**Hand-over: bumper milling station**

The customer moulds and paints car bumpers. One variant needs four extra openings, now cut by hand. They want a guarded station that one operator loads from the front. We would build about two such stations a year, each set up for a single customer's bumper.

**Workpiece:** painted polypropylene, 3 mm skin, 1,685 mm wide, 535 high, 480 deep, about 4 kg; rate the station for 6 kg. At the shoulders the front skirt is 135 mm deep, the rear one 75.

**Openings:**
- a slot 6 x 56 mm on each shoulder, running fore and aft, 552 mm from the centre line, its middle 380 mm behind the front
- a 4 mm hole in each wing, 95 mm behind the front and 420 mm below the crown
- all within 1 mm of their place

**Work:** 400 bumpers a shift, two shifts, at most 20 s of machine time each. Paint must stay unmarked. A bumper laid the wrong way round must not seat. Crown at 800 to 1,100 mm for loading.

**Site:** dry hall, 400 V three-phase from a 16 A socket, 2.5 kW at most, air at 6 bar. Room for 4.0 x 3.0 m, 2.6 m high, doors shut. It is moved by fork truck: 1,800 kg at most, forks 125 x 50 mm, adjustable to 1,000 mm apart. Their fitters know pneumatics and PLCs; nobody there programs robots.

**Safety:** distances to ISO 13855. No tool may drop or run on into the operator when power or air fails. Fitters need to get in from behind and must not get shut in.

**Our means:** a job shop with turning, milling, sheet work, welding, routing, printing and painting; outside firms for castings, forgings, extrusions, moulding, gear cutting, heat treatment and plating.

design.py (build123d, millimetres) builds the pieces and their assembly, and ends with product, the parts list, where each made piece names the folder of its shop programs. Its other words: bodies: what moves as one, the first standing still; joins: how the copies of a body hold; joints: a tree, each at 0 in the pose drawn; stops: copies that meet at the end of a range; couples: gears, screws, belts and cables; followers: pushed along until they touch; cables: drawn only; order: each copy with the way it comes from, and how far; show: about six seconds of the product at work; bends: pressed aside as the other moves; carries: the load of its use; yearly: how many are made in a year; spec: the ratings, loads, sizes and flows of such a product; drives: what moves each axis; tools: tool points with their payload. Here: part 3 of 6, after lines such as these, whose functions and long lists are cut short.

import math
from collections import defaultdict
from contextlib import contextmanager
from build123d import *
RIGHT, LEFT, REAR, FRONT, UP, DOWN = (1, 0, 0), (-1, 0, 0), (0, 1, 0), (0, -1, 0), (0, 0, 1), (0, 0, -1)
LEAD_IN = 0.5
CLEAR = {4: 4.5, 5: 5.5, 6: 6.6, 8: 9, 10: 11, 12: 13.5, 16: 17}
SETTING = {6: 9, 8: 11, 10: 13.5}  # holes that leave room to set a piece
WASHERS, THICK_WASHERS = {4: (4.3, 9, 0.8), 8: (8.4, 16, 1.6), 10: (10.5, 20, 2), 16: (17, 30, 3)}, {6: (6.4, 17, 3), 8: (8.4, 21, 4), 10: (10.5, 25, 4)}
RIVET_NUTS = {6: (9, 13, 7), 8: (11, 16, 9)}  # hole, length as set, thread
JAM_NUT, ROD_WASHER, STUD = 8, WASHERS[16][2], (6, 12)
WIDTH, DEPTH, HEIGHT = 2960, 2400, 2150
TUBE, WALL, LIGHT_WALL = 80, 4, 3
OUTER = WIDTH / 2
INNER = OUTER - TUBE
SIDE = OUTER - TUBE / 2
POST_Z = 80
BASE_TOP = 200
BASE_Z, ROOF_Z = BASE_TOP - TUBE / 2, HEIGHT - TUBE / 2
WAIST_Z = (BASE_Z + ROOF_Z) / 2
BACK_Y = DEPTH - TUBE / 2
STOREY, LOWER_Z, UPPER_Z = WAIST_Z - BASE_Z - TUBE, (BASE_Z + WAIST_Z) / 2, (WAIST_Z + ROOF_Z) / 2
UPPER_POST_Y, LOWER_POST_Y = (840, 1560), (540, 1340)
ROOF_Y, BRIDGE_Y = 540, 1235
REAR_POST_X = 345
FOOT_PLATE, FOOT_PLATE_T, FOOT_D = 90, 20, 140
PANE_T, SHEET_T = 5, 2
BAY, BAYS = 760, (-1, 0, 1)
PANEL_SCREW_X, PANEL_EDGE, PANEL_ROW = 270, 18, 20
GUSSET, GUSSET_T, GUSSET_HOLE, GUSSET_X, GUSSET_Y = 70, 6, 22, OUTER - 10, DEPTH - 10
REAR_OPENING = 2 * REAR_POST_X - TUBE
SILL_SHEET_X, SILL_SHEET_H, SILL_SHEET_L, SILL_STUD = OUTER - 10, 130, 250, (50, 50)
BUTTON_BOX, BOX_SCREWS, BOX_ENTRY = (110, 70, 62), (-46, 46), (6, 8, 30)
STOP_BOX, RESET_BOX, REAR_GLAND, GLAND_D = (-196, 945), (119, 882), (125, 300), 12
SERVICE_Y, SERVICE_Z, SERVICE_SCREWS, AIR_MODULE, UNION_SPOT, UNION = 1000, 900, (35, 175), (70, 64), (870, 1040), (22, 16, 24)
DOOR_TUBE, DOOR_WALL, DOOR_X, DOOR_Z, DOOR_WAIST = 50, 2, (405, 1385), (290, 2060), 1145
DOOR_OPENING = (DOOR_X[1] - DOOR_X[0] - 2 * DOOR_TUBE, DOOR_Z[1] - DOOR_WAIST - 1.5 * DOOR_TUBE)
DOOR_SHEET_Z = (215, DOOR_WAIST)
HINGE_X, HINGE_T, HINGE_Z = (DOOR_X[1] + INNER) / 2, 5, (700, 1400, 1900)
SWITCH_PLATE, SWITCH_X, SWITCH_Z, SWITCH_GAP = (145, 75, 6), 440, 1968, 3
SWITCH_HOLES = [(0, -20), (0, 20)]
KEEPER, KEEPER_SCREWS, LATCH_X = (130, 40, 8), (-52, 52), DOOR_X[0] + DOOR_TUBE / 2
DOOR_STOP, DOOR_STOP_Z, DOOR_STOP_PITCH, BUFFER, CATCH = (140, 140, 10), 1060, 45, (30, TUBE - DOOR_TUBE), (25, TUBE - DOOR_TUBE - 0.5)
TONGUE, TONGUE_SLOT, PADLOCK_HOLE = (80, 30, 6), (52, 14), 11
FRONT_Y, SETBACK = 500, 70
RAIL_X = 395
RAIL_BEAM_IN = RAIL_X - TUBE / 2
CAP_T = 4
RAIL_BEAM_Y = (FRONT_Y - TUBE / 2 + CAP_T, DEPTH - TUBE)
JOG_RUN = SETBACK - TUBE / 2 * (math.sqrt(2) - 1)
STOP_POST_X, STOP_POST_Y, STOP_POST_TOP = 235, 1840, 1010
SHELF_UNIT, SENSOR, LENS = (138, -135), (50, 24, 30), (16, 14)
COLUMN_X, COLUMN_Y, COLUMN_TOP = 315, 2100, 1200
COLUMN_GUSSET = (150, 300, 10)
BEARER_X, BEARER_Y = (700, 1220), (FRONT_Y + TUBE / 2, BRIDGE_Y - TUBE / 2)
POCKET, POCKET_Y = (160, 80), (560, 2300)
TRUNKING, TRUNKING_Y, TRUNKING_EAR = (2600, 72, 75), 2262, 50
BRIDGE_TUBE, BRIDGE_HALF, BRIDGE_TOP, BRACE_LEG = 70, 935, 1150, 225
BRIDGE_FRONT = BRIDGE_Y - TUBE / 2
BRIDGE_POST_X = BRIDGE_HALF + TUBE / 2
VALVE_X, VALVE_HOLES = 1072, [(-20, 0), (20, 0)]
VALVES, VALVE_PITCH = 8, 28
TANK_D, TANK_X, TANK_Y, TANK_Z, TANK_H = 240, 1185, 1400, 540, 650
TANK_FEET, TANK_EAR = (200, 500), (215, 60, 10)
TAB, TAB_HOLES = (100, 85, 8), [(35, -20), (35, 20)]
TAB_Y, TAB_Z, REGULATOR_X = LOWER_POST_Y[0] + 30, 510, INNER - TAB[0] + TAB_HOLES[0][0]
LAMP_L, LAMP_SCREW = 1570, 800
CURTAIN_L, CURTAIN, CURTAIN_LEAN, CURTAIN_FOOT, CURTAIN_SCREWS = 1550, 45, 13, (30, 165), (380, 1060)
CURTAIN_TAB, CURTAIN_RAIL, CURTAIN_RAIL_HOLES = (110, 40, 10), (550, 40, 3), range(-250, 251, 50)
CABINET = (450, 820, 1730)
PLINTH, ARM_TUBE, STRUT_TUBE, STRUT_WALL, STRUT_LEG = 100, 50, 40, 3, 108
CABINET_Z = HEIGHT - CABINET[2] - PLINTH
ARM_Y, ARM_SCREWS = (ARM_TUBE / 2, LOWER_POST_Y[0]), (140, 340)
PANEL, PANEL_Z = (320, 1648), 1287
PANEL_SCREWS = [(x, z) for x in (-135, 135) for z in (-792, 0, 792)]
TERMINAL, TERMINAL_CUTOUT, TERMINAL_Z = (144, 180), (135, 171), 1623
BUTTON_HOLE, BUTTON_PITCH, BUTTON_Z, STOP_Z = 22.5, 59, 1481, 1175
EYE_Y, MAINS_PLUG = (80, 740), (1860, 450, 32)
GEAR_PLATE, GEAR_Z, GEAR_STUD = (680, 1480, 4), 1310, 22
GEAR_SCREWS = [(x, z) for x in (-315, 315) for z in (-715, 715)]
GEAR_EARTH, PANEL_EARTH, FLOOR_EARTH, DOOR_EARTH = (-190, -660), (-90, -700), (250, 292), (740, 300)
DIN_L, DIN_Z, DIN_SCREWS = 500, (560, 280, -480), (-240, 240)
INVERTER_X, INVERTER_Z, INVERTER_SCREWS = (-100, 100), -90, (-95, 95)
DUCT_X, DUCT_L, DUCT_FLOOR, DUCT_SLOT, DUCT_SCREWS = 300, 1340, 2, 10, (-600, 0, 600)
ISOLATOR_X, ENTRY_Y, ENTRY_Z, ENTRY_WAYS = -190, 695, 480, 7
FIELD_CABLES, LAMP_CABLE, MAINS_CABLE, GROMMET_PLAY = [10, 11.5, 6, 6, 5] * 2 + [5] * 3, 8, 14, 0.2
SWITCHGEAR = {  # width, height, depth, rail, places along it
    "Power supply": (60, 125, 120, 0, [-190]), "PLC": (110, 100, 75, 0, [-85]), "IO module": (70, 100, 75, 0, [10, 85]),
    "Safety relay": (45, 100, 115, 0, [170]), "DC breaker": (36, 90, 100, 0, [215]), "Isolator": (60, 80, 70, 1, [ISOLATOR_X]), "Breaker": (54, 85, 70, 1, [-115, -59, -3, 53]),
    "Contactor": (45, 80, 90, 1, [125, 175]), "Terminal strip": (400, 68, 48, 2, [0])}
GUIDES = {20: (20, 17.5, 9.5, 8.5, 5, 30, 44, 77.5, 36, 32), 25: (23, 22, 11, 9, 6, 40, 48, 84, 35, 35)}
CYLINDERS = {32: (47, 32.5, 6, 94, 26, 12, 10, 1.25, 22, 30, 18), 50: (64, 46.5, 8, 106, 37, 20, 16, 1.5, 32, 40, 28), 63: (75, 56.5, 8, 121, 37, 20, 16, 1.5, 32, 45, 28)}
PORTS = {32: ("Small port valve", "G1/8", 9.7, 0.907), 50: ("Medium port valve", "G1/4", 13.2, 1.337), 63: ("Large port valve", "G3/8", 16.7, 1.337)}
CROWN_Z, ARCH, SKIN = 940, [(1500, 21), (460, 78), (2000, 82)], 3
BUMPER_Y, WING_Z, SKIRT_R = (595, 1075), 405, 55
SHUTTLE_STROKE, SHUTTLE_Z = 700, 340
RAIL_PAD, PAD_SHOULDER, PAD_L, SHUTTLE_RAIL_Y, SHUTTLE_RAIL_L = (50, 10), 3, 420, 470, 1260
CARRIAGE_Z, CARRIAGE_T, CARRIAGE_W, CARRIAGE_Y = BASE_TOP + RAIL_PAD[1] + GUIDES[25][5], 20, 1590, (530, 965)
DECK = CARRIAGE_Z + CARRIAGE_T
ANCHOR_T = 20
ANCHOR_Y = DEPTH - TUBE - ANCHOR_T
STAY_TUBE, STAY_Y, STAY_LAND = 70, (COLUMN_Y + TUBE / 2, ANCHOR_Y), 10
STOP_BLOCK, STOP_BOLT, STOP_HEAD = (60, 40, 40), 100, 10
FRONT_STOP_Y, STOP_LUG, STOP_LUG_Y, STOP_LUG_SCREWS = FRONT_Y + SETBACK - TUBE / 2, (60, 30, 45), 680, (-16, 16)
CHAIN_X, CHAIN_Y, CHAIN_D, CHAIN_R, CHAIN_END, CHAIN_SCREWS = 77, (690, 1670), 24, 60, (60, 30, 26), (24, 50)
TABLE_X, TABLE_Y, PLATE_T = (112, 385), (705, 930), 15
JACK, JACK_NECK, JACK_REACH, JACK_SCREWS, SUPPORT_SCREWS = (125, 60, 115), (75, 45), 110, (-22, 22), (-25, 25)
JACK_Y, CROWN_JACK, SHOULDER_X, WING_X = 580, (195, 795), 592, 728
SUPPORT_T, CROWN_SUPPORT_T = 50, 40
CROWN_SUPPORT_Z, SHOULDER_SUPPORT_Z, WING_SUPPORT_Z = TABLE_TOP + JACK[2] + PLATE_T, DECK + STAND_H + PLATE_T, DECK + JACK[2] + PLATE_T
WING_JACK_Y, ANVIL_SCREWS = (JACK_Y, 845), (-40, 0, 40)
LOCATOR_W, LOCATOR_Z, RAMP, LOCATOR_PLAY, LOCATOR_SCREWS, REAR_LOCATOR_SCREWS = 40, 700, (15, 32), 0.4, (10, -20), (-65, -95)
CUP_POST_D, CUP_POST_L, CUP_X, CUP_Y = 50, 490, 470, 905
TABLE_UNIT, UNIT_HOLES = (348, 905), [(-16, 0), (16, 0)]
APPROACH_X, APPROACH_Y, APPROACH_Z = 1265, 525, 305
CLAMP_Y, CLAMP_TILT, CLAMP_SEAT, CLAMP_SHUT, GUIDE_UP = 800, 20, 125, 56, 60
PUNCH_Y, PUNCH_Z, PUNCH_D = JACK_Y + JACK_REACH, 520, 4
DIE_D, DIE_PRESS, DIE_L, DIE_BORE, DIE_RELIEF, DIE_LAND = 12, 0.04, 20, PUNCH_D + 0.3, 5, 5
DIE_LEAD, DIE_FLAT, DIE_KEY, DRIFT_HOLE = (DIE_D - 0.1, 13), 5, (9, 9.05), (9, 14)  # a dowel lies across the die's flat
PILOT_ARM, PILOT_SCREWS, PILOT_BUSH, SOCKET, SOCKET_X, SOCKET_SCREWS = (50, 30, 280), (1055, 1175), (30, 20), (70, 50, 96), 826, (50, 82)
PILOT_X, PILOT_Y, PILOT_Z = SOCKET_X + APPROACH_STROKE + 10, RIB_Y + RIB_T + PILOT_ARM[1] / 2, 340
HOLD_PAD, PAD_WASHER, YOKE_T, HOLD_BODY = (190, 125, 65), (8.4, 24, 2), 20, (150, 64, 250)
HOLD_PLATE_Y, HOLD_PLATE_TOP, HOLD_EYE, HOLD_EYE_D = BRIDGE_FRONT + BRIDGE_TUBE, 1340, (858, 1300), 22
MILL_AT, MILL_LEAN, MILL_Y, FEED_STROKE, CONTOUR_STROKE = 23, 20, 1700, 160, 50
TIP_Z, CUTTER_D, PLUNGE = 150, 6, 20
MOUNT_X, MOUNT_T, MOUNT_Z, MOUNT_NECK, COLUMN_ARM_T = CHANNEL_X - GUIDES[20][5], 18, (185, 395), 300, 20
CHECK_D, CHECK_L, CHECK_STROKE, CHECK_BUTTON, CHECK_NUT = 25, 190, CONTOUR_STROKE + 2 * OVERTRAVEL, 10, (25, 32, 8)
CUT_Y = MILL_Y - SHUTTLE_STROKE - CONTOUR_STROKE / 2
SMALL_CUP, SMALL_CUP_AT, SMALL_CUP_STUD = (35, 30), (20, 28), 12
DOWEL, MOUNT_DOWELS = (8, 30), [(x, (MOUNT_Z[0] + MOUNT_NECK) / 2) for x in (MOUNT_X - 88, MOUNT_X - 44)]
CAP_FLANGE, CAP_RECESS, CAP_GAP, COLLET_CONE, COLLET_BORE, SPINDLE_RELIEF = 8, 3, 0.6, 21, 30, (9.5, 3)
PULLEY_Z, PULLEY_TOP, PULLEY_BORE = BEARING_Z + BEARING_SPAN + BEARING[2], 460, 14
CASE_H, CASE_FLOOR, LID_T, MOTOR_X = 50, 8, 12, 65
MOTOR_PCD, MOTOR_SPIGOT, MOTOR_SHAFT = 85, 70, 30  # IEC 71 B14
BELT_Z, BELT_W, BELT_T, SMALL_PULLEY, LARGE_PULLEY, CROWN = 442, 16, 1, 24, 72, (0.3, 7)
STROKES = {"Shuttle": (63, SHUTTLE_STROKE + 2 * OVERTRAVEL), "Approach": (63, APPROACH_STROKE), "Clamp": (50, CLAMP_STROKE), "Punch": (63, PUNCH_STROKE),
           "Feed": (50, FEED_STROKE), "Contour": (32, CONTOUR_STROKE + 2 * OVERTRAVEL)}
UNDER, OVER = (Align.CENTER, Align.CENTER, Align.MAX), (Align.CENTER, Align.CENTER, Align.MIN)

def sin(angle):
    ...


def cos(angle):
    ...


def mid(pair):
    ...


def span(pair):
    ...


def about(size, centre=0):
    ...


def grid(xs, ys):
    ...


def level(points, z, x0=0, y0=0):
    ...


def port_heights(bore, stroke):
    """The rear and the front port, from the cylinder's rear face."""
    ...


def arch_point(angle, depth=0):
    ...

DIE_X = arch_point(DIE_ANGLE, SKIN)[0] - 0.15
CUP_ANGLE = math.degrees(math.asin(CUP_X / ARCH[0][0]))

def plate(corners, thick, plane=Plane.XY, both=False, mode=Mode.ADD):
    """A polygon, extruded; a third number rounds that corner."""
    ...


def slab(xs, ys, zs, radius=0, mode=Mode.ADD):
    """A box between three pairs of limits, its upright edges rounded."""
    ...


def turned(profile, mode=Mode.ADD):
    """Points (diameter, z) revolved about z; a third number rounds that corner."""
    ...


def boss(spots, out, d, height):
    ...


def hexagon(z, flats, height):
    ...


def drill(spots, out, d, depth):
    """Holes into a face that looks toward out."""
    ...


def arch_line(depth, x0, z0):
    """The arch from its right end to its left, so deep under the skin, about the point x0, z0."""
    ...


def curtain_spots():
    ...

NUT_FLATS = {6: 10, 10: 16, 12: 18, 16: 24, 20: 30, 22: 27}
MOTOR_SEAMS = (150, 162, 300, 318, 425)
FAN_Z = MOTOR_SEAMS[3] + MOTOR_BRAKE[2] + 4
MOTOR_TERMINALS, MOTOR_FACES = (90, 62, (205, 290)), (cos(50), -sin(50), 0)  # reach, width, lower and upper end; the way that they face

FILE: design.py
def make_motor_stator():
    (low, high), (reach, wide, (foot, top)) = MOTOR_SEAMS[1:3], MOTOR_TERMINALS
    with BuildPart() as p:
        turned([(61, low), (118, low), (128, low + 10), (128, high), (61, high)])
        slab((50, reach - 8), about(wide), (foot, top))  # terminal housing, with its lid and two screws
        slab((reach - 8, reach), about(wide + 3), (foot - 1.5, top + 1.5), 3)
        boss([(reach, 0, z) for z in (foot + 10, top - 10)], RIGHT, 8, 2)
        for way in (-1, 1):
            slab(about(30), about(5, way * 63), about(56, mid((low, high))))  # pads for the rating plates
    return p.part


def make_rear_shield():
    with BuildPart() as p:
        turned([(17.1, 0), (144, 0), (144, span(MOTOR_SEAMS[2:4])), (17.1, span(MOTOR_SEAMS[2:4]))])
        with Locations((0, 0, -1)), PolarLocations(67.5, 12):
            Box(5, 24, 20, align=OVER, mode=Mode.SUBTRACT)  # the cooling air leaves along the stator
    return p.part


def make_motor_cowl():
    low, high = MOTOR_SEAMS[3:]
    with BuildPart() as p:
        turned([(141, low), (144, low), (130, low + 16), (130, high - 8), (122, high), (0, high), (0, high - 2), (120, high - 2), (127, high - 9), (127, low + 15)])
        drill([(radius * cos(turn), radius * sin(turn), high) for radius in (26, 38, 50) for turn in range(80, 281, 25)], UP, 8, 2)  # air inlet
        for way in (-1, 1):
            slab(about(8, way * 72), about(18), (low, low + 14), 2)  # clips
    return p.part


def make_motor_box():
    with BuildPart() as p:
        slab((5, 60), about(55), (MOTOR_SEAMS[4], MOTOR_SEAMS[4] + 35), 6)
        boss([(5, 0, MOTOR_SEAMS[4] + 18)], LEFT, 18, 14)
    return p.part


def make_motor_rotor():
    low, high = MOTOR_SEAMS[1:3]
    with BuildPart() as p:
        turned([(0, -MOTOR_SHAFT), (PULLEY_BORE - 1, -MOTOR_SHAFT), (PULLEY_BORE, LEAD_IN - MOTOR_SHAFT), (PULLEY_BORE, -3), (17, -3), (17, low + 0.1), (60, low + 0.1), (60, high - 0.1), (17, high - 0.1), (17, FAN_Z + 20), (0, FAN_Z + 20)])
    return p.part


def make_motor_fan():
    with BuildPart() as p:
        turned([(16.95, 0), (90, 0), (90, 2), (26, 2), (26, 20), (16.95, 20)])
        with PolarLocations(28, 8):
            Box(32, 2, 20, align=OVER)
    return p.part


def make_belt():
    with BuildPart() as p:
        with BuildSketch():
            for grow, mode in ((BELT_T, Mode.ADD), (0, Mode.SUBTRACT)):
                small, large = SMALL_PULLEY / 2 + grow, LARGE_PULLEY / 2 + grow
                slope = math.degrees(math.asin((large - small) / MOTOR_X))
                near, far = (-small * sin(slope), small * cos(slope)), (MOTOR_X - large * sin(slope), large * cos(slope))
                with BuildLine():
                    Line(near, far)
                    ThreePointArc(far, (MOTOR_X + large, 0), (far[0], -far[1]))
                    Line((far[0], -far[1]), (near[0], -near[1]))
                    ThreePointArc((near[0], -near[1]), (-small, 0), near)
                make_face(mode=mode)
        extrude(amount=BELT_W)
    return p.part


def make_collet():
    with BuildPart() as p:
        turned([(CUTTER_D - 0.04, -9), (13, -9), (16, -4), (16, 0), (16 - 6 * 18 / COLLET_CONE, 18), (CUTTER_D - 0.04, 18)])
        slab(about(20), about(0.6), (-9, 14), mode=Mode.SUBTRACT)
        slab(about(0.6), about(20), (-5, 18), mode=Mode.SUBTRACT)
    return p.part


def make_collet_nut():
    with BuildPart() as p:
        hexagon(-11, 25, 9)
        turned([(0, -2), (28, -2), (28, 12), (0, 12)])
        turned([(0, -11), (13, -11), (13, -9), (16, -4), (22, -4), (22, 12), (0, 12)], Mode.SUBTRACT)
    return p.part


def make_cutter():
    with BuildPart() as p:
        boss([(0, 0, 0)], UP, CUTTER_D, 60)
        slab((0, CUTTER_D), (-CUTTER_D, 1), (0, 18), mode=Mode.SUBTRACT)  # its single flute
    return p.part


def make_levelling_foot():
    with BuildPart() as p:
        turned([(0, 0), (FOOT_D, 0), (FOOT_D, 14), (FOOT_D - 20, 22), (50, 34), (0, 34)])
        hexagon(34, 30, 14)
        boss([(0, 0, 48)], UP, 20, 62)
    return p.part


def make_hinge_leaf(fixed):
    """The pin lies along y; the fixed leaf lies toward +x."""
    with BuildPart() as p:
        slab((7.5, 50) if fixed else (-45, -7.5), about(100), (-HINGE_T, 0))
        for y, length in ((-50, 25), (25, 25)) if fixed else ((-24.9, 49.8),):
            boss([(0, y, 0)], REAR, 14, length)
            slab((0, 8) if fixed else (-8, 0), (y, y + length), (-HINGE_T, 0))
        boss([(0, -50, 0)], REAR, 8, 100) if fixed else drill([(0, 50, 0)], REAR, 8.1, 100)
    return p.part


SWITCH_T = TUBE - DOOR_TUBE - KEEPER[2] - SWITCH_GAP
SWITCH_THREADS = [(level([(z, x) for x, z in SWITCH_HOLES], 0), DOWN, 5, 12)]


def make_door_switch():
    """Its x is up."""
    with BuildPart() as p:
        slab((-35, 75), about(42), (0, SWITCH_T), 4)
        boss([(-35, 0, SWITCH_T / 2)], LEFT, 16, 14)
        for holes in SWITCH_THREADS:
            drill(*holes)
    return p.part


def make_door_keeper():
    with BuildPart() as p:
        slab(about(KEEPER[0]), about(KEEPER[1]), (0, KEEPER[2]), 4)
        with Locations(*level(grid(KEEPER_SCREWS, [0]), KEEPER[2])):
            CounterSinkHole(CLEAR[6] / 2, 6.75, counter_sink_angle=90)
    return p.part


def make_door_stud(d, length):
    """A buffer or a magnet, on a stud M8."""
    with BuildPart() as p:
        turned([(0, -DOOR_STOP[2]), (8, -DOOR_STOP[2]), (8, 0), (d, 0), (d, length, 2), (0, length)])
    return p.part


BUTTON_BOX_THREADS = [(level(grid(BOX_SCREWS, [0]), 0), DOWN, 6, 12), ([(0, 0, BUTTON_BOX[2])], UP, 22, 48, 1.5)]


def make_button_box():  # it is drawn shut, with the button's ring nut as a thread in its lid
    long, wide, high = BUTTON_BOX
    with BuildPart() as p:
        slab(about(long - 2), about(wide - 2), (0, high - 20), 5)
        slab(about(long), about(wide), (high - 20, high), 6)
        for holes in BUTTON_BOX_THREADS:
            drill(*holes[:4])
        drill(level(grid(about(2 * BOX_ENTRY[0]), [wide / 2]), BOX_ENTRY[2]), REAR, FIELD_CABLES[11] + GROMMET_PLAY, wide / 2)
    return p.part


def make_gland():
    with BuildPart() as p:
        turned([(0, -8), (GLAND_D, -8), (GLAND_D, 5.5), (16.8, 5.5), (16.8, 16), (GLAND_D, 22), (0, 22)])
        hexagon(0, 15, 3.5)
        drill([(0, 0, 22)], UP, 5.8, 30)
    return p.part


def make_bulkhead_union():
    d, head, shank = UNION
    with BuildPart() as p:
        turned([(0, -shank), (d, -shank), (d, 0), (d - 2, 0), (d - 2, head), (0, head)])
        hexagon(0, NUT_FLATS[d], 8)
    return p.part


CURTAIN_THREADS = [([(CURTAIN / 2, 0, z) for z in CURTAIN_SCREWS], RIGHT, 6, 12)]


def make_curtain_bar():
    with BuildPart() as p:
        slab(about(CURTAIN), about(CURTAIN), (0, CURTAIN_L), 4)
        slab((-CURTAIN / 2, 2 - CURTAIN / 2), about(30), (0, CURTAIN_L), mode=Mode.SUBTRACT)
        for holes in CURTAIN_THREADS:
            drill(*holes)
    return p.part


def make_curtain_lens():
    with BuildPart() as p:
        slab((-CURTAIN / 2, 2 - CURTAIN / 2), about(30), (0, CURTAIN_L))
    return p.part


def make_curtain_cap():
    with BuildPart() as p:
        slab(about(CURTAIN), about(CURTAIN), (0, 10), 4)
        boss([(0, 0, 10)], UP, 22, 10)
    return p.part


def make_lamp_body():
    """It hangs down from z = 0."""
    with BuildPart() as p:
        for z, inset in ((0, 25), (-40, 0)):
            with BuildSketch(Plane.XY.offset(z)):
                RectangleRounded(LAMP_L - inset, 100 - inset, 15)
        loft()
        slab(about(2 * LAMP_SCREW + 20), about(24), (-3, 0))
        for k in range(-2, 3):
            slab(about(28, k * 360), about(106), (-40, -18))  # clips
        drill(level(grid(about(2 * LAMP_SCREW), [0]), 0), UP, CLEAR[6], 3)
    return p.part


def make_lamp_diffuser():
    with BuildPart() as p:
        for z, inset in ((-40, 0), (-75, 30)):
            with BuildSketch(Plane.XY.offset(z)):
                RectangleRounded(LAMP_L - inset, 100 - inset, 15)
        loft()
    return p.part


TANK_REACH = TANK_X - BRIDGE_HALF - TUBE - TANK_EAR[2]
TANK_THREADS = [([(-TANK_REACH, 0, z) for z in TANK_FEET], LEFT, 10, 20), ([(0, 0, TANK_H + 25)], UP, 16, 15), ([(0, 0, -15)], DOWN, 16, 12)]


def make_reservoir():
    with BuildPart() as p:
        for wall, mode in ((0, Mode.ADD), (3, Mode.SUBTRACT)):
            radius = TANK_D / 2 - wall
            with BuildSketch(Plane.XZ):
                with BuildLine():
                    top = EllipticalCenterArc((0, TANK_H - 70), radius, 70 - wall, start_angle=0, arc_size=90)
                    bottom = EllipticalCenterArc((0, 70), radius, 70 - wall, start_angle=270, arc_size=90)
                    Line(top @ 0, bottom @ 1)
                    Line(top @ 1, bottom @ 0)
                make_face()
            revolve(axis=Axis.Z, mode=mode)
            if not wall:
                boss([(0, 0, -15)], UP, 32, TANK_H + 40)
                for z in TANK_FEET:
                    slab((-TANK_REACH, 0), about(50), about(55, z))
                boss([(0, 0, TANK_H - 110)], RIGHT, 24, TANK_D / 2 + 25)
                boss([(0, 0, 110)], RIGHT, 24, TANK_D / 2 + 25)
        for holes in TANK_THREADS:
            drill(*holes)
        drill([(0, 0, -15)], DOWN, 10, TANK_H + 40)
    return p.part


def make_safety_valve():
    with BuildPart() as p:
        turned([(0, -12), (16, -12), (16, 0), (18, 0), (18, 60), (24, 60), (24, 125), (14, 132), (14, 145), (0, 145)])
        hexagon(0, 24, 14)
        hexagon(48, 24, 14)
    return p.part


def make_drain_cock():
    with BuildPart() as p:
        turned([(0, -10), (16, -10), (16, 30), (8, 30), (8, 42), (0, 42)])
        hexagon(0, 22, 12)
    return p.part


VALVE_THREADS = [([(x, way[1] * 35, 0) for x, _ in VALVE_HOLES], way, 6, 12) for way in (FRONT, REAR)]


def valve_port(valve, way):
    return 50, way * 15, -40 - valve * VALVE_PITCH


def make_valve_terminal():
    with BuildPart() as p:
        slab((-40, 40), about(70), (-22, 30), 3)
        slab((-36, 36), about(66), (-26 - VALVES * VALVE_PITCH, -22))
        for valve in range(VALVES):
            slab((-40, 40), about(70), about(VALVE_PITCH - 2, valve_port(valve, 1)[2]), 3)
        boss([valve_port(valve, way) for valve in range(VALVES) for way in (-1, 1)], LEFT, 14, 10)
        for holes in VALVE_THREADS:
            drill(*holes)
    return p.part


AIR_THREADS = [([(0, 0, z) for _, z in TAB_HOLES], LEFT, 6, 12)]
SERVICE_THREADS = [([(x, AIR_MODULE[1] / 2, 0) for x in SERVICE_SCREWS], REAR, 6, 12), ([(3 * AIR_MODULE[0], 0, 0)], RIGHT, 21, 14, 1.814)]  # the shop's air line takes the G1/2 inlet


def make_air_unit(modules, threads):
    """Modules in a row along x; knobs up, bowls down."""
    pitch, deep = AIR_MODULE
    with BuildPart() as p:
        for k in range(modules):
            x = pitch * (k + 0.5)
            slab(about(pitch, x), about(deep), about(70), 4)
            boss([(x, 0, 35)], UP, 44, 110 if k % 2 == 0 else 45)
            if k % 2 == 0:
                boss([(x, 0, -35)], DOWN, 48, 90)
        boss([(35, 0, 85)], LEFT, 14, 30)
        boss([(5, 0, 85)], LEFT, 50, 22)  # gauge
        for holes in threads:
            drill(*holes[:4])
    return p.part

def make_sensor():
    """It looks along +z."""
    long, wide, high = SENSOR
    with BuildPart() as p:
        slab(about(long), about(wide), (0, high), 3)
        boss([(0, 0, high)], UP, *LENS)
        drill(level(UNIT_HOLES, high), UP, CLEAR[4], high)
    return p.part


def make_chain_end():
    """The chain lies toward -x; its lines leave over the tongue."""
    long, wide, high = CHAIN_END
    with BuildPart() as p:
        slab((0, 15), about(wide), (0, high))
        slab((0, long), about(wide), (0, 3))
        slab((0, 15), about(wide - 10), (4, high - 4), mode=Mode.SUBTRACT)
        drill(level(grid(CHAIN_SCREWS, [0]), 3), UP, CLEAR[4], 3)
    return p.part


def make_ejector():
    with BuildPart() as p:
        slab(about(70), about(30), (0, 30), 2)
        boss([(0, -45, 15)], REAR, 16, 90)
        drill(level(UNIT_HOLES, 30), UP, CLEAR[4], 30)
    return p.part


def make_suction_cup():  # stem and rubber bellows are one piece, drawn as pressed by the bumper
    x, z = arch_point(CUP_ANGLE, SKIN + 0.22)
    lip = Plane((x - CUP_X, 0, z - DECK - CUP_POST_L), z_dir=(sin(CUP_ANGLE), 0, cos(CUP_ANGLE)))
    with BuildPart() as p:
        boss([(0, 0, 0)], DOWN, 10, 18)
        hexagon(0, 27, 12)
        boss([(0, 0, 12)], UP, 24, 60)
        for depth, low, high in ((32, 10, 23), (24, 23, 15), (16, 15, 20), (8, 20, 25)):
            with Locations(lip.offset(-depth)):
                Cone(low, high, 8, align=OVER)
    return p.part


def make_small_cup():  # likewise
    d, high = SMALL_CUP
    with BuildPart() as p:
        turned([(0, -SMALL_CUP_STUD), (8, -SMALL_CUP_STUD), (8, 0), (16, 0), (16, high - 15), (d - 3, high - 10), (20, high - 5), (d, high), (0, high)])
        hexagon(0, 17, 6)
    return p.part


def make_bumper():  # the workpiece comes in uncut; it is drawn with the slots and holes that the station makes
    front, rear = BUMPER_Y
    with BuildPart() as p:
        with BuildLine(Plane.XZ) as arch:
            arch_line(0, 0, 0)
        x, z = arch_point(ARCH[-1][1])
        out = Vector(sin(ARCH[-1][1]), 0, cos(ARCH[-1][1]))
        with BuildSketch(Plane((x, 0, z), x_dir=REAR, z_dir=Vector(REAR).cross(out))):
            with BuildLine():
                for skin in (0, SKIN):
                    FilletPolyline((front + skin, -150), (front + skin, -skin), (rear - skin, -skin), (rear - skin, -75), radius=SKIRT_R - skin)
                Line((front, -150), (front + SKIN, -150))
                Line((rear, -75), (rear - SKIN, -75))
            make_face()
        sweep(path=arch.wire())
        slab(about(2000), (0, 2000), (0, WING_Z), mode=Mode.SUBTRACT)
        with BuildSketch(Plane.XZ.offset(-front - 10)):  # edge of the front skirt
            with BuildLine():
                ThreePointArc((-660, 605), (0, 838), (660, 605))
                for side in (-1, 1):
                    ThreePointArc((side * 660, 605), (side * 745, 505), (side * 795, WING_Z - 5))
                Line((-795, WING_Z - 5), (795, WING_Z - 5))
            make_face()
        extrude(amount=20, mode=Mode.SUBTRACT)
        above = Plane.XY.offset(760)
        plate([(-340, 722, 250), (340, 722, 250), (560, 872, 14), (-560, 872, 14)], 300, above, mode=Mode.SUBTRACT)  # grille
        slab(about(980), (938, 985), (760, 1060), 22, Mode.SUBTRACT)
        drill(level(grid((-152, 0, 152), [662]), 1000), UP, 26, 100)
        slab(about(34, 505), (front - 10, front + 30), (745, 815), mode=Mode.SUBTRACT)  # towing eye
        for side in (-1, 1):
            x, z = arch_point(40)
            fog = Plane((side * x, 0, z), x_dir=(side * cos(40), 0, -sin(40)), z_dir=(side * sin(40), 0, cos(40)))
            plate([(-75, side * 735, 15), (95, side * 750, 15), (95, side * 815, 20), (-50, side * 850, 25)], 80, fog, both=True, mode=Mode.SUBTRACT)
            x, z = arch_point(MILL_AT)
            with BuildSketch(Plane((side * x, CUT_Y, z), x_dir=REAR, z_dir=(side * sin(MILL_LEAN), 0, cos(MILL_LEAN)))):
                SlotCenterToCenter(CONTOUR_STROKE, CUTTER_D + 0.6)
            extrude(amount=20, both=True, mode=Mode.SUBTRACT)
            drill([(side * (DIE_X + 20), PUNCH_Y, PUNCH_Z)], (side, 0, 0), PUNCH_D + 0.4, 30)
    return p.part


# The enclosure's origin is the front left corner of its plinth's underside.
BOX_H = PLINTH + CABINET[2]
PANEL_MID, GEAR_MID = (CABINET[0] / 2, SHEET_T, PANEL_Z - CABINET_Z), (GEAR_STUD, CABINET[1] / 2, GEAR_Z - CABINET_Z)
ENTRY_SCREWS = (-85, 85)
EAVE_SCREWS = grid(about(2 * PANEL_SCREW_X, DEPTH / 2 - BAY), [ROOF_Z - PANEL_ROW - CABINET_Z])
FLOOR_STUD, DOOR_STUD, WELD_STUD_L = (*FLOOR_EARTH, 4), (CABINET[0] - 2, *DOOR_EARTH), 10
MAINS_SPOT, TOP_GLAND = (100, 700), (95, 685)
CABINET_THREADS = [([(PANEL_MID[0] + x, SHEET_T, PANEL_MID[2] + z) for x, z in PANEL_SCREWS], FRONT, 6, 12), ([(GEAR_STUD, GEAR_MID[1] + y, GEAR_MID[2] + z) for y, z in GEAR_SCREWS], RIGHT, 8, 16),
                   (level(grid([CABINET[0] / 2], EYE_Y), BOX_H), UP, 12, 20), ([(0, ENTRY_Y + y, ENTRY_Z - CABINET_Z) for y in ENTRY_SCREWS], LEFT, 5, 10)]
DOOR_GAP = ((40, CABINET[1] - 40), (PLINTH + 40, BOX_H - 40))


def make_enclosure():
    width, depth, _ = CABINET
    with BuildPart() as p:
        slab((0, width), (0, depth), (PLINTH, BOX_H), 4)
        slab((2, width - 2), (2, depth - 2), (0, PLINTH), 4)
        slab((4, width - 6), (14, depth - 4), (4, BOX_H - 4), mode=Mode.SUBTRACT)
        slab((0, width), (0, 10), (PLINTH - 6, PLINTH), mode=Mode.SUBTRACT)  # seam over the plinth
        slab(about(PANEL[0] + 6, PANEL_MID[0]), (0, SHEET_T), about(PANEL[1] + 6, PANEL_MID[2]), mode=Mode.SUBTRACT)
        slab(about(240, PANEL_MID[0]), (0, 14), about(PANEL[1] - 90, PANEL_MID[2]), mode=Mode.SUBTRACT)
        slab((width - 6, width), *DOOR_GAP, mode=Mode.SUBTRACT)
        slab((width - 2, width), *[(low - 18, high + 18) for low, high in DOOR_GAP], mode=Mode.SUBTRACT)
        boss(CABINET_THREADS[1][0], LEFT, 20, GEAR_STUD - 2)
        boss(CABINET_THREADS[2][0], DOWN, 30, 22)
        boss(CABINET_THREADS[3][0], RIGHT, 14, 12)
        boss(level([TOP_GLAND], BOX_H), UP, 26, 30)
        boss(level([MAINS_SPOT], 4), UP, 32, 25)
        drill([FLOOR_STUD], UP, STUD[0], 4)
        drill(level([MAINS_SPOT], 0), DOWN, MAINS_CABLE + GROMMET_PLAY, 30)
        drill(level([TOP_GLAND], BOX_H + 30), UP, LAMP_CABLE + GROMMET_PLAY, 40)
        drill([(0, y, z) for y, z in EAVE_SCREWS], LEFT, SETTING[6], 4)
        slab((0, 4), about(152, ENTRY_Y), about(50, ENTRY_Z - CABINET_Z), mode=Mode.SUBTRACT)
        drill(level(grid(ARM_SCREWS, ARM_Y), 4), UP, SETTING[8], 4)
        for holes in CABINET_THREADS:
            drill(*holes)
    return p.part


def make_enclosure_door():  # it swings on hinges of its own at the rear edge, and is drawn shut
    width = CABINET[0]
    with BuildPart() as p:
        slab((width - 2, width), *[(low - 15, high + 15) for low, high in DOOR_GAP])
        slab((width, width + 8), (60, 90), about(160, BOX_H / 2), 2)  # lock
        boss([DOOR_STUD], LEFT, STUD[0], WELD_STUD_L)
        drill([(width, GEAR_MID[1] + ISOLATOR_X, GEAR_MID[2] + DIN_Z[1])], RIGHT, 52, 2)
    return p.part


ENTRY_HOLES = grid([22 * (k - (ENTRY_WAYS - 1) / 2) for k in range(ENTRY_WAYS)], (-11, 11))


def make_cable_entry():
    with BuildPart() as p:
        slab(about(190), about(66), (0, 12), 6)
        for spot, d in zip(level(ENTRY_HOLES, 12), FIELD_CABLES):
            drill([spot], UP, d + GROMMET_PLAY, 12)  # the grommet that is left over is blind
        drill(level(grid(ENTRY_SCREWS, [0]), 12), UP, CLEAR[5], 12)
    return p.part


def make_trunking():
    length, width, high = TRUNKING
    with BuildPart() as p:
        slab(about(length), about(width), (0, high))
        slab(about(length), about(width - 2), (1, high - 1), mode=Mode.SUBTRACT)
        for x in about(2 * RAIL_X):
            slab(about(40, x), (-TRUNKING_EAR - 12, -width / 2), (0, 2))
            drill([(x, -TRUNKING_EAR, 2)], UP, CLEAR[6], 2)
    return p.part


def make_mains_plug():
    with BuildPart() as p:
        turned([(0, 0), (26, 0), (34, 25), (56, 50), (56, 95), (64, 95), (64, 103), (56, 103), (56, 140), (50, 140), (50, 105), (0, 105)])  # IEC 60309, 16 A
        boss([(16 * cos(turn), 16 * sin(turn), 105) for turn in range(0, 360, 72)], UP, 5, 30)
    return p.part


def make_eyebolt():
    with BuildPart() as p:
        turned([(0, -18), (12, -18), (12, 0), (28, 0), (28, 6), (14, 10), (14, 66), (0, 66)])
        with Locations(Location((0, 0, 100), (90, 0, 0))):
            Torus(37, 6)
    return p.part


TERMINAL_DEPTH = 40
TERMINAL_THREADS = [(level(grid((-40, 40), [0]), -TERMINAL_DEPTH), DOWN, 4, 10)]


def make_terminal():
    with BuildPart() as p:
        slab(about(TERMINAL[0]), about(TERMINAL[1]), (0, 6), 4)
        slab(about(TERMINAL_CUTOUT[0] - 0.2), about(TERMINAL_CUTOUT[1] - 0.2), (-TERMINAL_DEPTH, 0), 2)
        slab(about(108), (40, 72), (5, 6), mode=Mode.SUBTRACT)
        slab(about(124), (-80, 30), (5, 6), mode=Mode.SUBTRACT)
        for holes in TERMINAL_THREADS:
            drill(*holes)
    return p.part


def make_terminal_bracket():
    """Its legs press the panel against the bezel."""
    with BuildPart() as p:
        slab(about(TERMINAL[0]), about(30), (-TERMINAL_DEPTH - 2, -SHEET_T))
        slab(about(TERMINAL[0] - 4), about(30), (-TERMINAL_DEPTH, 0), mode=Mode.SUBTRACT)
        drill(TERMINAL_THREADS[0][0], UP, CLEAR[4], 2)
    return p.part


def make_terminal_display():
    with BuildPart() as p:
        slab(about(108), (40, 72), (5, 6))
    return p.part


def make_terminal_keys():
    with BuildPart() as p:
        slab(about(124), (-80, 30), (5, 6))
        with BuildSketch(Plane.XY.offset(6)):
            with Locations((0, 4)), GridLocations(29, 22, 4, 2):
                Rectangle(18, 16)
            with Locations((0, -52)), GridLocations(20, 17, 6, 3):
                Rectangle(15, 12)
        extrude(amount=1)
    return p.part


LEGEND_T = 1.5


def make_button():
    with BuildPart() as p:
        turned([(0, -45), (20, -45), (20, -14), (22, -14), (22, 0), (29.5, 0), (29.5, 8), (24, 9), (24, 12), (0, 13)])
    return p.part


def make_selector():
    with BuildPart() as p:
        add(make_button())
        slab(about(7), about(26), (12, 26), 2)
    return p.part


def make_stop_button():
    with BuildPart() as p:
        turned([(0, -45), (20, -45), (20, -14), (22, -14), (22, 0), (29.5, 0), (29.5, 10), (20, 10), (20, 20), (40, 20), (40, 29), (30, 34), (0, 36)])
    return p.part


def make_legend():
    with BuildPart() as p:
        slab(about(32), (-17, 33), (0, LEGEND_T), 2)
        drill([(0, 0, 0)], DOWN, BUTTON_HOLE, LEGEND_T)
    return p.part


def make_din_rail():
    half = [(13.5, 0), (13.5, 6.5), (17.5, 6.5), (17.5, 7.5), (12.5, 7.5), (12.5, 1)]
    with BuildPart() as p:
        plate(half + [(-y, z) for y, z in reversed(half)], DIN_L, Plane.YZ, both=True)  # IEC 60715, 35 x 7.5
        drill(level(grid(DIN_SCREWS, [0]), 1), UP, CLEAR[4], 1)
    return p.part


def make_switchgear(name):
    """A module that clips to the DIN rail."""
    width, high, depth = SWITCHGEAR[name][:3]
    with BuildPart() as p:
        slab(about(width), about(high), (3, 0.75 * depth))
        slab(about(width), about(0.55 * high), (0.75 * depth, depth))
        slab(about(width), about(31), (3, 7.5), mode=Mode.SUBTRACT)
        slab(about(width), about(35), (6.5, 7.5), mode=Mode.SUBTRACT)
        if name == "Isolator":
            reach = CABINET[0] - GEAR_STUD - GEAR_PLATE[2]
            slab(about(8), about(8), (depth, reach - 5))
            boss([(0, 0, reach - 5)], UP, 50, 12)
            slab(about(12), about(46), (reach + 7, reach + 25))
        if name == "Breaker":
            slab(about(width - 6), (-2, 8), (depth, depth + 9))
    return p.part


def make_inverter():
    with BuildPart() as p:
        slab(about(80), about(210), (0, 4))
        slab(about(80), about(165), (4, 150), 3)
        slab(about(55), (10, 65), (150, 154))
        for x in range(-30, 31, 10):
            slab(about(5, x), about(165), (8, 45), mode=Mode.SUBTRACT)  # heat sink
        drill(level(grid([0], INVERTER_SCREWS), 4), UP, CLEAR[4], 4)
    return p.part


def make_duct():
    with BuildPart() as p:
        slab(about(60), about(DUCT_L), (0, 80))
        slab(about(56), about(DUCT_L), (DUCT_FLOOR, 80), mode=Mode.SUBTRACT)
        for y in range(-600, 601, 100):
            slab(about(60), about(70, y), (12, 80), mode=Mode.SUBTRACT)
        with BuildSketch() as slots, Locations(*grid([0], DUCT_SCREWS)):  # of the row of slots in its floor, only those with a screw are drawn
            SlotOverall(DUCT_SLOT, CLEAR[4], rotation=90)
        extrude(slots.sketch, amount=DUCT_FLOOR, mode=Mode.SUBTRACT)
    return p.part


# Where each copy stands, in the order in which the machine is built
# The punches, the guide rods and all screws on the shuttle and the working units are set with thread-locker, which is not listed as a join

places, bodies, joins, joints, stops, drives, couples, tools, cables = defaultdict(list), defaultdict(list, frame=[]), [], [], [], [], [], [], []
benches, earth_lugs, followers, ports, valve_pairs = [[]], [], [], {}, []
HAND = {1: "right", -1: "left"}


class Site:
    """A frame in which pieces are placed. On the left (side -1) it is the mirror image of the right: a piece is then turned about its own
    xz plane, or, if it is a plate of the given thickness, turned over."""

    def __init__(self, frame=Location(), side=1, body="frame"):
        self.frame, self.side, self.body = frame, side, body

    def on(self, body):
        return Site(self.frame, self.side, body)

    def point(self, spot):
        at = (self.frame * Pos(spot)).position
        return Vector(self.side * at.X, at.Y, at.Z)

    def way(self, direction):
        return (self.point(direction) - self.point((0, 0, 0))).normalized()

    def place(self, piece, spot=(0, 0, 0), z=UP, x=None, thick=None):
        origin, up = self.point(spot), self.way(z)
        if self.side < 0 and thick is not None:
            origin, up = origin + up * thick, -up
        places[piece].append(Plane(origin, self.way(x or (REAR if z in (LEFT, RIGHT) else RIGHT)), up).location)
        bodies[self.body].append(copy := f"{piece}-{len(places[piece])}")
        return copy

    def step(self, copies, way, travel):
        benches[-1].append({"put": list(copies), "from": list(self.way(way)), "travel": travel})
        return copies

    def onward(self, *moves):
        """The last step's way leads on round corners."""
        last = benches[-1][-1]
        last["path"] = [list(Vector(last.pop("from")) * last.pop("travel")), *(list(self.point(move) - self.point((0, 0, 0))) for move in moves)]

    def put(self, piece, spot=(0, 0, 0), way=UP, travel=150, z=UP, x=None, thick=None, weld=(), **joined):
        copy = self.place(piece, spot, z, x, thick)
        self.step([copy], way, travel)
        joins.extend([copy, other, "weld"] for other in weld)
        joins.extend([copy, other, how] for how, other in joined.items())
        return copy

    def screws(self, kind, d, length, spots, out, lift=5):
        return self.step([self.place(f"{kind} M{d}x{length}", spot, out, (out[2], out[0], out[1]) if 0 in (out[0] * out[2], 1) else REAR) for spot in spots], out, length + lift)

    def washers(self, piece, spots, out):
        return self.step([self.place(piece, spot, out) for spot in spots], out, 20)

    def rivet_nuts(self, d, spots, out, tube_):
        for copy in self.step([self.place(f"Rivet nut M{d}", spot, out) for spot in spots], out, RIVET_NUTS[d][1] + 3):
            joins.append([copy, tube_, "crimp"])

    def earth(self, spot, out, along):
        """Serrated washer, ring lug and nut on a stud; the lug points along."""
        for piece, up in (("Lock washer", 0), ("Earth lug", 1), ("Earth nut", 2)):
            self.put(piece, Vector(spot) + Vector(out) * up, out, 100, out, along)
        earth_lugs.append([self.point(Vector(spot) + Vector(out) * 4.5 + Vector(along) * far) for far in (70, 22)])

    @contextmanager
    def bench(self, name, way, travel):
        """What is put within is built aside, and then goes in as one."""
        name = name if name.startswith("whole") else f"{HAND[self.side]} {name}"
        benches.append([])
        yield
        steps = benches.pop()
        benches[-1].append({"group": name, "steps": steps})
        self.step([f"@{name}"], way, travel)

    def slide(self, name, moves, spot, axis, stroke, by, rated, speed, ends=None, **more):
        """A slide that a cylinder drives, between its own ends or those that are named; the air is regulated, so the peak force is the rated one."""
        joints.append({"name": name, "type": "slide", "on": self.body, "moves": moves, "at": list(self.point(spot)), "axis": list(self.way(axis)), "range": [0, stroke]})
        stops.extend({"joint": name, "at": at, "between": list(pair)} for at, pair in zip((0, stroke), ends or (by, by)))
        drives.append({"joint": name, "by": list(by), "rated": rated, "peak": rated, "speed": speed, **more})

    def cylinder(self, name, moves, spot, z, x, way, travel=150, out=0):
        bore, stroke = STROKES[name]
        ports[moves] = self, bore, [Vector(spot) + Vector(x) * (CYLINDERS[bore][0] / 2) + Vector(z) * high for high in port_heights(bore, stroke)], x
        pair = [self.place(f"{name} barrel", spot, z, x), self.on(moves).place(f"{name} ram", Vector(spot) + Vector(z) * out, z, x)]
        return self.step(pair, way, travel)

    def check(self, name, button, z, pressed, holder, anvil):
        """A hydraulic check that points along z, between two nuts on the faces of its holder; its plunger is drawn pressed in so far."""
        name, back = f"{HAND[self.side]} {name} check", tuple(-Vector(z))
        nose = Vector(button) - Vector(z) * (CHECK_STROKE + CHECK_BUTTON - pressed)
        pair = self.step([self.place("Check body", nose, z), self.on(name).place("Check plunger", nose - Vector(z) * pressed, z)], back, CHECK_L + 40)
        for face, way in zip(holder, (z, back)):
            self.put("Check nut", face, way, CHECK_L + 10, way)
        joints.append({"name": name, "type": "slide", "on": self.body, "moves": name, "at": list(self.point(nose)), "axis": list(self.way(z)), "range": [pressed - CHECK_STROKE, pressed]})
        stops.extend({"joint": name, "at": at, "between": pair} for at in joints[-1]["range"])
        followers.append({"joint": name, "between": [pair[1], anvil], "toward": 1})


def fit_port_valves(axis, nipple=0):
    """Their outlets are swivelled toward each other."""
    site, bore, spots, out = ports[axis]
    if nipple:
        site.step([site.place("Port nipple", spot, out) for spot in spots], out, nipple + 10)
        spots[:] = [spot + Vector(out) * nipple for spot in spots]
    for spot, other in (spots, spots[::-1]):
        site.put(PORTS[bore][0], spot, out, 80, out, tuple(other - spot))
    valve_pairs.append((site.body, places[PORTS[bore][0]][-2:]))


LINE_BAR, CLAMP_BAR, SHUTTLE_SPEED = 6, 2.5, 200  # the shuttle's cushions take 3 J


def thrust(bore, rod=0, bar=LINE_BAR):
    """Newtons."""
    return round(bar / 10 * math.pi / 4 * (bore ** 2 - rod ** 2), -1)


def upright(points, y, x0=0, z0=0):
    return [(x0 + x, y, z0 + z) for x, z in points]


def sideways(points, x, y0=0, z0=0):
    return [(x, y0 + y, z0 + z) for y, z in points]


MIDDLE, SIDES = Site(), [Site(side=-1), Site(side=1)]
kept = {}
FRAME_EARTH = (SILL_SHEET_X, LOWER_POST_Y[0] + TUBE / 2 + SILL_STUD[0], BASE_TOP + SILL_STUD[1])


def weld_cage():
    """MIG fillets; the frame is painted as one."""
    for site in SIDES:
        posts = [site.put("Corner post", (SIDE, TUBE / 2, mid((POST_Z, HEIGHT))), z=RIGHT, x=UP)]
        along = (0, site.side, 0)
        sill = site.put("Wall rail", (SIDE, DEPTH / 2, BASE_Z), REAR, z=RIGHT, x=along, weld=posts)
        posts.append(site.put("Corner post", (SIDE, BACK_Y, mid((POST_Z, HEIGHT))), REAR, z=RIGHT, x=UP, weld=[sill]))
        lower = [site.put("Wall post", (SIDE, y, LOWER_Z), z=RIGHT, x=UP, weld=[sill]) for y in LOWER_POST_Y]
        waist = site.put("Waist rail", (SIDE, DEPTH / 2, WAIST_Z), RIGHT, z=RIGHT, x=along, weld=posts + lower)
        upper = [site.put("Wall post", (SIDE, y, UPPER_Z), z=RIGHT, x=UP, weld=[waist]) for y in UPPER_POST_Y]
        eave = site.put("Wall rail", (SIDE, DEPTH / 2, ROOF_Z), z=RIGHT, x=(0, -site.side, 0), weld=posts + upper)
        edges = (TUBE / 2, *UPPER_POST_Y, BACK_Y)
        for bay in list(zip(edges, edges[1:]))[site.side > 0:]:
            gussets(Site(Location((GUSSET_X - GUSSET_Y, 0, 0), (0, 0, -90)), site.side), "Side gusset", (-mid(bay), UPPER_Z), (span(bay) - TUBE, STOREY), (waist, eave))
        leg = site.put("Leg", (SIDE, BRIDGE_Y, mid((POST_Z, BASE_TOP - TUBE))), RIGHT, z=RIGHT, x=UP, weld=[sill])
        for y, post in ((TUBE / 2, posts[0]), (BRIDGE_Y, leg), (BACK_Y, posts[1])):
            site.put("Foot plate", (SIDE, y, POST_Z - FOOT_PLATE_T), RIGHT, weld=[post])
        kept[site.side] = dict(front=posts[0], rear=posts[1], sill=sill, waist=waist, eave=eave, lower=lower)
    across = lambda key: [kept[side][key] for side in (-1, 1)]
    back = MIDDLE.put("Cross beam", (0, BACK_Y, BASE_Z), REAR, weld=across("rear"))
    for site in SIDES:
        own = kept[site.side]
        own["beam"] = site.put("Rail beam", (RAIL_X, mid(RAIL_BEAM_Y), BASE_Z), x=REAR, weld=[back])
        site.put("Beam cap", (RAIL_X, RAIL_BEAM_Y[0], BASE_Z), FRONT, z=FRONT, weld=[own["beam"]])
        own["cross"] = [site.put("Outer cross", (mid((RAIL_X + TUBE / 2, INNER)), y, BASE_Z), weld=[own["beam"], own["sill"]]) for y in (FRONT_Y, BRIDGE_Y, STOP_POST_Y)]
        own["bearers"] = [site.put("Bed bearer", (x, mid(BEARER_Y), BASE_Z), x=REAR, weld=own["cross"][:2]) for x in BEARER_X]
        own["jog"] = site.put("Jog", (RAIL_BEAM_IN - JOG_RUN / 2, FRONT_Y + SETBACK - JOG_RUN / 2, BASE_Z), x=(-1, 1, 0), thick=0, weld=[own["beam"]])
        site.put("Fork pocket", (RAIL_X, mid(POCKET_Y), BASE_TOP - TUBE - POCKET[1] / 2), FRONT, 1900, x=REAR, weld=[own["beam"]])
        for y in range(SHUTTLE_RAIL_Y, SHUTTLE_RAIL_Y + SHUTTLE_RAIL_L, PAD_L):
            site.put("Rail pad", (RAIL_X, y, BASE_TOP), x=REAR, weld=[own["beam"]])
        site.put("Approach bracket", (APPROACH_X, APPROACH_Y, APPROACH_Z), z=RIGHT, thick=PLATE_T, weld=own["cross"][:1])
    front = MIDDLE.put("Front cross", (0, FRONT_Y + SETBACK, BASE_Z), weld=across("jog"))
    centre = [MIDDLE.put("Centre cross", (0, y, BASE_Z), weld=across("beam")) for y in (BRIDGE_Y, STOP_POST_Y, COLUMN_Y)]
    anchor = MIDDLE.put("Cylinder anchor", (0, ANCHOR_Y + ANCHOR_T, SHUTTLE_Z), z=FRONT, weld=[back])
    MIDDLE.put("Anchor stay", (0, mid(STAY_Y), BASE_Z), x=REAR, weld=[anchor, centre[2]])
    MIDDLE.put("Cylinder rest", (0, STOP_POST_Y, SHUTTLE_Z), z=FRONT, weld=[centre[1]])
    MIDDLE.put("Chain trough", (CHAIN_X, 0, BASE_TOP), x=REAR, weld=centre[1:])
    for site in SIDES:
        own = kept[site.side]
        site.put("Stop block", (STOP_POST_X, FRONT_STOP_Y, BASE_TOP + STOP_BLOCK[2] / 2), z=REAR, weld=[front])
        post = site.put("Stop post", (STOP_POST_X, STOP_POST_Y, mid((BASE_TOP, STOP_POST_TOP))), z=FRONT, x=UP, weld=[centre[1]])
        site.put("Sensor shelf", (STOP_POST_X, STOP_POST_Y, STOP_POST_TOP), thick=PLATE_T, weld=[post])
        site.put("Stop block", (STOP_POST_X, STOP_POST_Y - TUBE / 2, CARRIAGE_Z + CARRIAGE_T / 2), FRONT, z=FRONT, weld=[post])
        column = site.put("Column", (COLUMN_X, COLUMN_Y, mid((BASE_TOP, COLUMN_TOP))), z=FRONT, x=UP, weld=[centre[2]])
        site.put("Column gusset", (COLUMN_X - TUBE / 2, COLUMN_Y + COLUMN_GUSSET[2] / 2, BASE_TOP), FRONT, z=FRONT, thick=COLUMN_GUSSET[2], weld=[column, centre[2]])
        site.put("Column cap", (COLUMN_X, COLUMN_Y, COLUMN_TOP), weld=[column])
        own["arm"] = site.put("Column arm", (0, COLUMN_Y - TUBE / 2 + COLUMN_ARM_T, 0), RIGHT, z=FRONT, thick=COLUMN_ARM_T, weld=[column])
        own["door post"] = site.put("Rear post", (REAR_POST_X, BACK_Y, WAIST_Z), z=REAR, x=UP, weld=[back])
        site.put("Door stop", (LATCH_X, DEPTH - TUBE, DOOR_STOP_Z), FRONT, z=FRONT, thick=DOOR_STOP[2], weld=[own["door post"]])
        own["bridge"] = site.put("Bridge post", (BRIDGE_POST_X, BRIDGE_Y, WAIST_Z), z=FRONT, x=UP, weld=own["cross"][1:2])
        for z in TANK_FEET:
            site.put("Tank ear", (BRIDGE_HALF + TUBE, TANK_Y, TANK_Z + z), RIGHT, z=RIGHT, weld=[own["bridge"]])
        site.put("Wall tab", (INNER - TAB[0], TAB_Y, TAB_Z), LEFT, z=FRONT, weld=own["lower"][:1])
        low, high = curtain_spots()
        site.put("Curtain tab", (INNER, *low), LEFT, z=LEFT, x=FRONT, weld=[own["front"]])
        site.put("Curtain rail", (INNER - CURTAIN_TAB[2], high[0] - CURTAIN_RAIL_HOLES[2], WAIST_Z + TUBE / 2), LEFT, weld=[own["waist"]])
    rail = MIDDLE.put("Rear rail", (0, BACK_Y, WAIST_Z), REAR, weld=across("door post"))
    lintel = MIDDLE.put("Cross beam", (0, BACK_Y, ROOF_Z), weld=across("rear") + across("door post"))
    gussets(MIDDLE, "Gusset", (0, UPPER_Z), (REAR_OPENING, STOREY), (rail, lintel))
    beam_y, beam_z = BRIDGE_FRONT + BRIDGE_TUBE / 2, BRIDGE_TOP - BRIDGE_TUBE / 2
    bridge = MIDDLE.put("Bridge beam", (0, beam_y, beam_z), FRONT, weld=across("bridge"))
    for site in SIDES:
        site.put("Knee brace", (BRIDGE_HALF - BRACE_LEG / 2, beam_y, BRIDGE_TOP - BRIDGE_TUBE - BRACE_LEG / 2), FRONT, z=REAR, x=(-1, 0, 1), thick=0, weld=[bridge, kept[site.side]["bridge"]])
        hold = site.put("Hold plate", (0, HOLD_PLATE_Y + PLATE_T, 0), REAR, z=FRONT, thick=PLATE_T, weld=[bridge])
        site.put("Hold cap", (833, HOLD_PLATE_Y + PLATE_T, HOLD_PLATE_TOP), thick=PLATE_T, weld=[hold])
        site.put("Hold foot", (815, HOLD_PLATE_Y, BRIDGE_TOP), FRONT, z=RIGHT, thick=20, weld=[hold, bridge])
    kept["lamp beam"] = MIDDLE.put("Lamp beam", (0, BRIDGE_Y, ROOF_Z), z=DOWN, weld=across("eave") + across("bridge"))
    MIDDLE.put("Cross beam", (0, ROOF_Y, ROOF_Z), weld=across("eave"))
    own, arm_z, arms = kept[1], CABINET_Z - ARM_TUBE / 2, []
    MIDDLE.put("Front sill sheet", (SILL_SHEET_X, TUBE, BASE_TOP), RIGHT, 50, RIGHT, weld=[own["sill"], own["front"], own["lower"][0]])
    with MIDDLE.bench("whole sill sheet", RIGHT, 50):
        sheet = MIDDLE.put("Rear sill sheet", (SILL_SHEET_X, LOWER_POST_Y[0] + TUBE / 2, BASE_TOP), z=RIGHT)
        MIDDLE.put("Earth stud", Vector(FRAME_EARTH) + Vector(SHEET_T, 0, 0), RIGHT, 20, LEFT, press=sheet)
    joins.extend([sheet, tube_, "weld"] for tube_ in (own["sill"], own["lower"][0]))
    for y, post, foot in zip(ARM_Y, (own["front"], own["lower"][0]), (own["front"], own["sill"])):
        arms.append(MIDDLE.put("Cabinet arm", (OUTER + (CABINET[0] - ARM_TUBE) / 2, y, arm_z), RIGHT, weld=[post]))
        MIDDLE.put("Cabinet strut", (OUTER + STRUT_LEG / 2, y, CABINET_Z - ARM_TUBE - STRUT_LEG / 2), FRONT, z=FRONT, x=(1, 0, 1), weld=[arms[-1], foot])
    tie = MIDDLE.put("Cabinet tie", (OUTER + CABINET[0] - ARM_TUBE / 2, mid((CAP_T, CABINET[1])), arm_z), RIGHT, x=REAR, weld=arms)
    MIDDLE.put("Tie cap", (OUTER + CABINET[0] - ARM_TUBE / 2, CAP_T, arm_z), FRONT, z=FRONT, weld=[tie])
    kept["arms"] = arms


def gussets(site, piece, centre, opening, rails):
    """Four corner plates for a window, on the flats of the tubes."""
    for across, up in grid((-1, 1), (-1, 1)):
        corner = (centre[0] + across * opening[0] / 2, GUSSET_Y - GUSSET_T * (across == -up), centre[1] + up * opening[1] / 2)
        site.put(piece, corner, REAR, z=FRONT if across == up else REAR, x=(-across, 0, 0), thick=GUSSET_T, weld=[rails[up > 0]])


DOOR_PANE = (mid(DOOR_X), DOOR_WAIST + (DOOR_TUBE + DOOR_OPENING[1]) / 2)


def hang_door(site):
    name = f"{HAND[site.side]} door"
    door, y = site.on(name), DEPTH - DOOR_TUBE / 2
    buffer, _ = (site.put(piece, (LATCH_X, DEPTH - TUBE, DOOR_STOP_Z + up), REAR, 30, REAR) for piece, up in (("Door buffer", DOOR_STOP_PITCH), ("Door catch", 0)))
    with door.bench("door frame", REAR, 150):
        stiles = [door.put("Latch stile", (LATCH_X, y, mid(DOOR_Z)), z=REAR, x=UP)]
        rails = [door.put("Door rail", (mid(DOOR_X), y, z), RIGHT, weld=stiles) for z in (DOOR_Z[0] + DOOR_TUBE / 2, DOOR_WAIST, DOOR_Z[1] - DOOR_TUBE / 2)]
        stiles.append(door.put("Door stile", (DOOR_X[1] - DOOR_TUBE / 2, y, mid(DOOR_Z)), RIGHT, z=REAR, x=UP, weld=rails))
        gussets(door, "Gusset", DOOR_PANE, DOOR_OPENING, rails[1:])
        door.put("Door sheet", (mid(DOOR_X), DEPTH, mid(DOOR_SHEET_Z)), REAR, z=REAR, weld=stiles)
        door.put("Door handle", (LATCH_X - 4, DEPTH, DOOR_WAIST), REAR, z=REAR, x=UP, weld=stiles[:1])
        door.put("Lockout tongue", (LATCH_X, DEPTH - DOOR_TUBE, DOOR_STOP_Z - DOOR_STOP_PITCH - TONGUE[2] / 2), FRONT, x=FRONT, weld=stiles[:1])
    for z in HINGE_Z:
        leaves = site.step([s.place(leaf, (HINGE_X, DEPTH + HINGE_T, z), REAR) for s, leaf in ((site, "Post leaf"), (door, "Door leaf"))], REAR, 50)
        joins.extend([[leaves[0], kept[site.side]["rear"], "weld"], [leaves[1], stiles[1], "weld"]])
    joints.append({"name": name, "type": "hinge", "on": "frame", "moves": name, "at": list(site.point((HINGE_X, DEPTH + HINGE_T, HINGE_Z[1]))),
                   "axis": [0, 0, -site.side], "range": [0, 180], "holds_by": "hand"})  # shut, the magnetic catch holds it
    stops.extend([{"joint": name, "at": 0, "between": [buffer, stiles[0]]}, {"joint": name, "at": 180, "between": leaves}])
    kept[site.side]["stile"] = stiles[0]


def lay_guide(site, name, size, spot, along, up, holes, screw_l):
    site.put(name, spot, up, 60, up, along)
    _, high, _, deep, d = GUIDES[size][:5]
    site.screws("Cap screw", d, screw_l, [Vector(spot) + Vector(along) * s + Vector(up) * (high - deep) for s in holes], up, deep + 5)


def fit_wing_supports(half):
    x, z, floor = WING_X, WING_SUPPORT_Z, DIE_X - DIE_L
    with half.bench("wing support", UP, 250):
        half.put("Wing plate", (x, 0, z - PLATE_T), thick=PLATE_T)
        with half.bench("pilot socket", DOWN, 50):
            socket_ = half.put("Pilot socket", (SOCKET_X, PILOT_Y, PILOT_Z), z=RIGHT, x=UP)
            half.put("Pilot bush", (SOCKET_X, PILOT_Y, PILOT_Z), RIGHT, 30, RIGHT, press=socket_)
        half.screws("Cap screw", 8, 30, [(SOCKET_X - back, PILOT_Y, z) for back in SOCKET_SCREWS], UP)
        supports = [half.put(name, (x, y + SUPPORT_T / 2, z), z=FRONT, thick=SUPPORT_T) for name, y in (("Wing support", PUNCH_Y), ("Clamp anvil", CLAMP_Y))]
        half.screws("Cap screw", 8, 35, level(grid(SUPPORT_SCREWS, [PUNCH_Y]) + grid(ANVIL_SCREWS, [CLAMP_Y]), z - PLATE_T, x), DOWN)
        half.put("Dowel", (floor + DIE_KEY[0], PUNCH_Y - DOWEL[1] / 2, PUNCH_Z - DIE_KEY[1]), FRONT, 50, REAR, press=supports[0])
        half.put("Die button", (floor, PUNCH_Y, PUNCH_Z), RIGHT, 40, RIGHT, UP, press=supports[0])
    half.washers("Washer M8", level(grid(JACK_SCREWS, WING_JACK_Y), z, x), UP)
    half.screws("Cap screw", 8, 30, level(grid(JACK_SCREWS, WING_JACK_Y), z + WASHERS[8][2], x), UP)
    return supports

def fit_shoulder_support(half):
    x, z, back = SHOULDER_X, SHOULDER_SUPPORT_Z, PUNCH_Y + SUPPORT_T / 2
    with half.bench("shoulder support", UP, 250):
        half.put("Jack plate", (x, JACK_Y, z - PLATE_T), thick=PLATE_T)
        support = half.put("Shoulder support", (x, back, z), z=FRONT, thick=SUPPORT_T)
        half.screws("Cap screw", 8, 35, level(grid(SUPPORT_SCREWS, [PUNCH_Y]), z - PLATE_T, x), DOWN)
        half.put("Edge locator", (x, back - SUPPORT_T, LOCATOR_Z), FRONT, x=FRONT)
        half.washers("Pad washer", upright(grid([x], LOCATOR_SCREWS), back, 0, LOCATOR_Z), REAR)
        half.screws("Cap screw", 8, 70, upright(grid([x], LOCATOR_SCREWS), back + PAD_WASHER[2], 0, LOCATOR_Z), REAR)
    half.screws("Cap screw", 8, 30, level(grid(JACK_SCREWS, [JACK_Y]), z, x), UP)
    return support
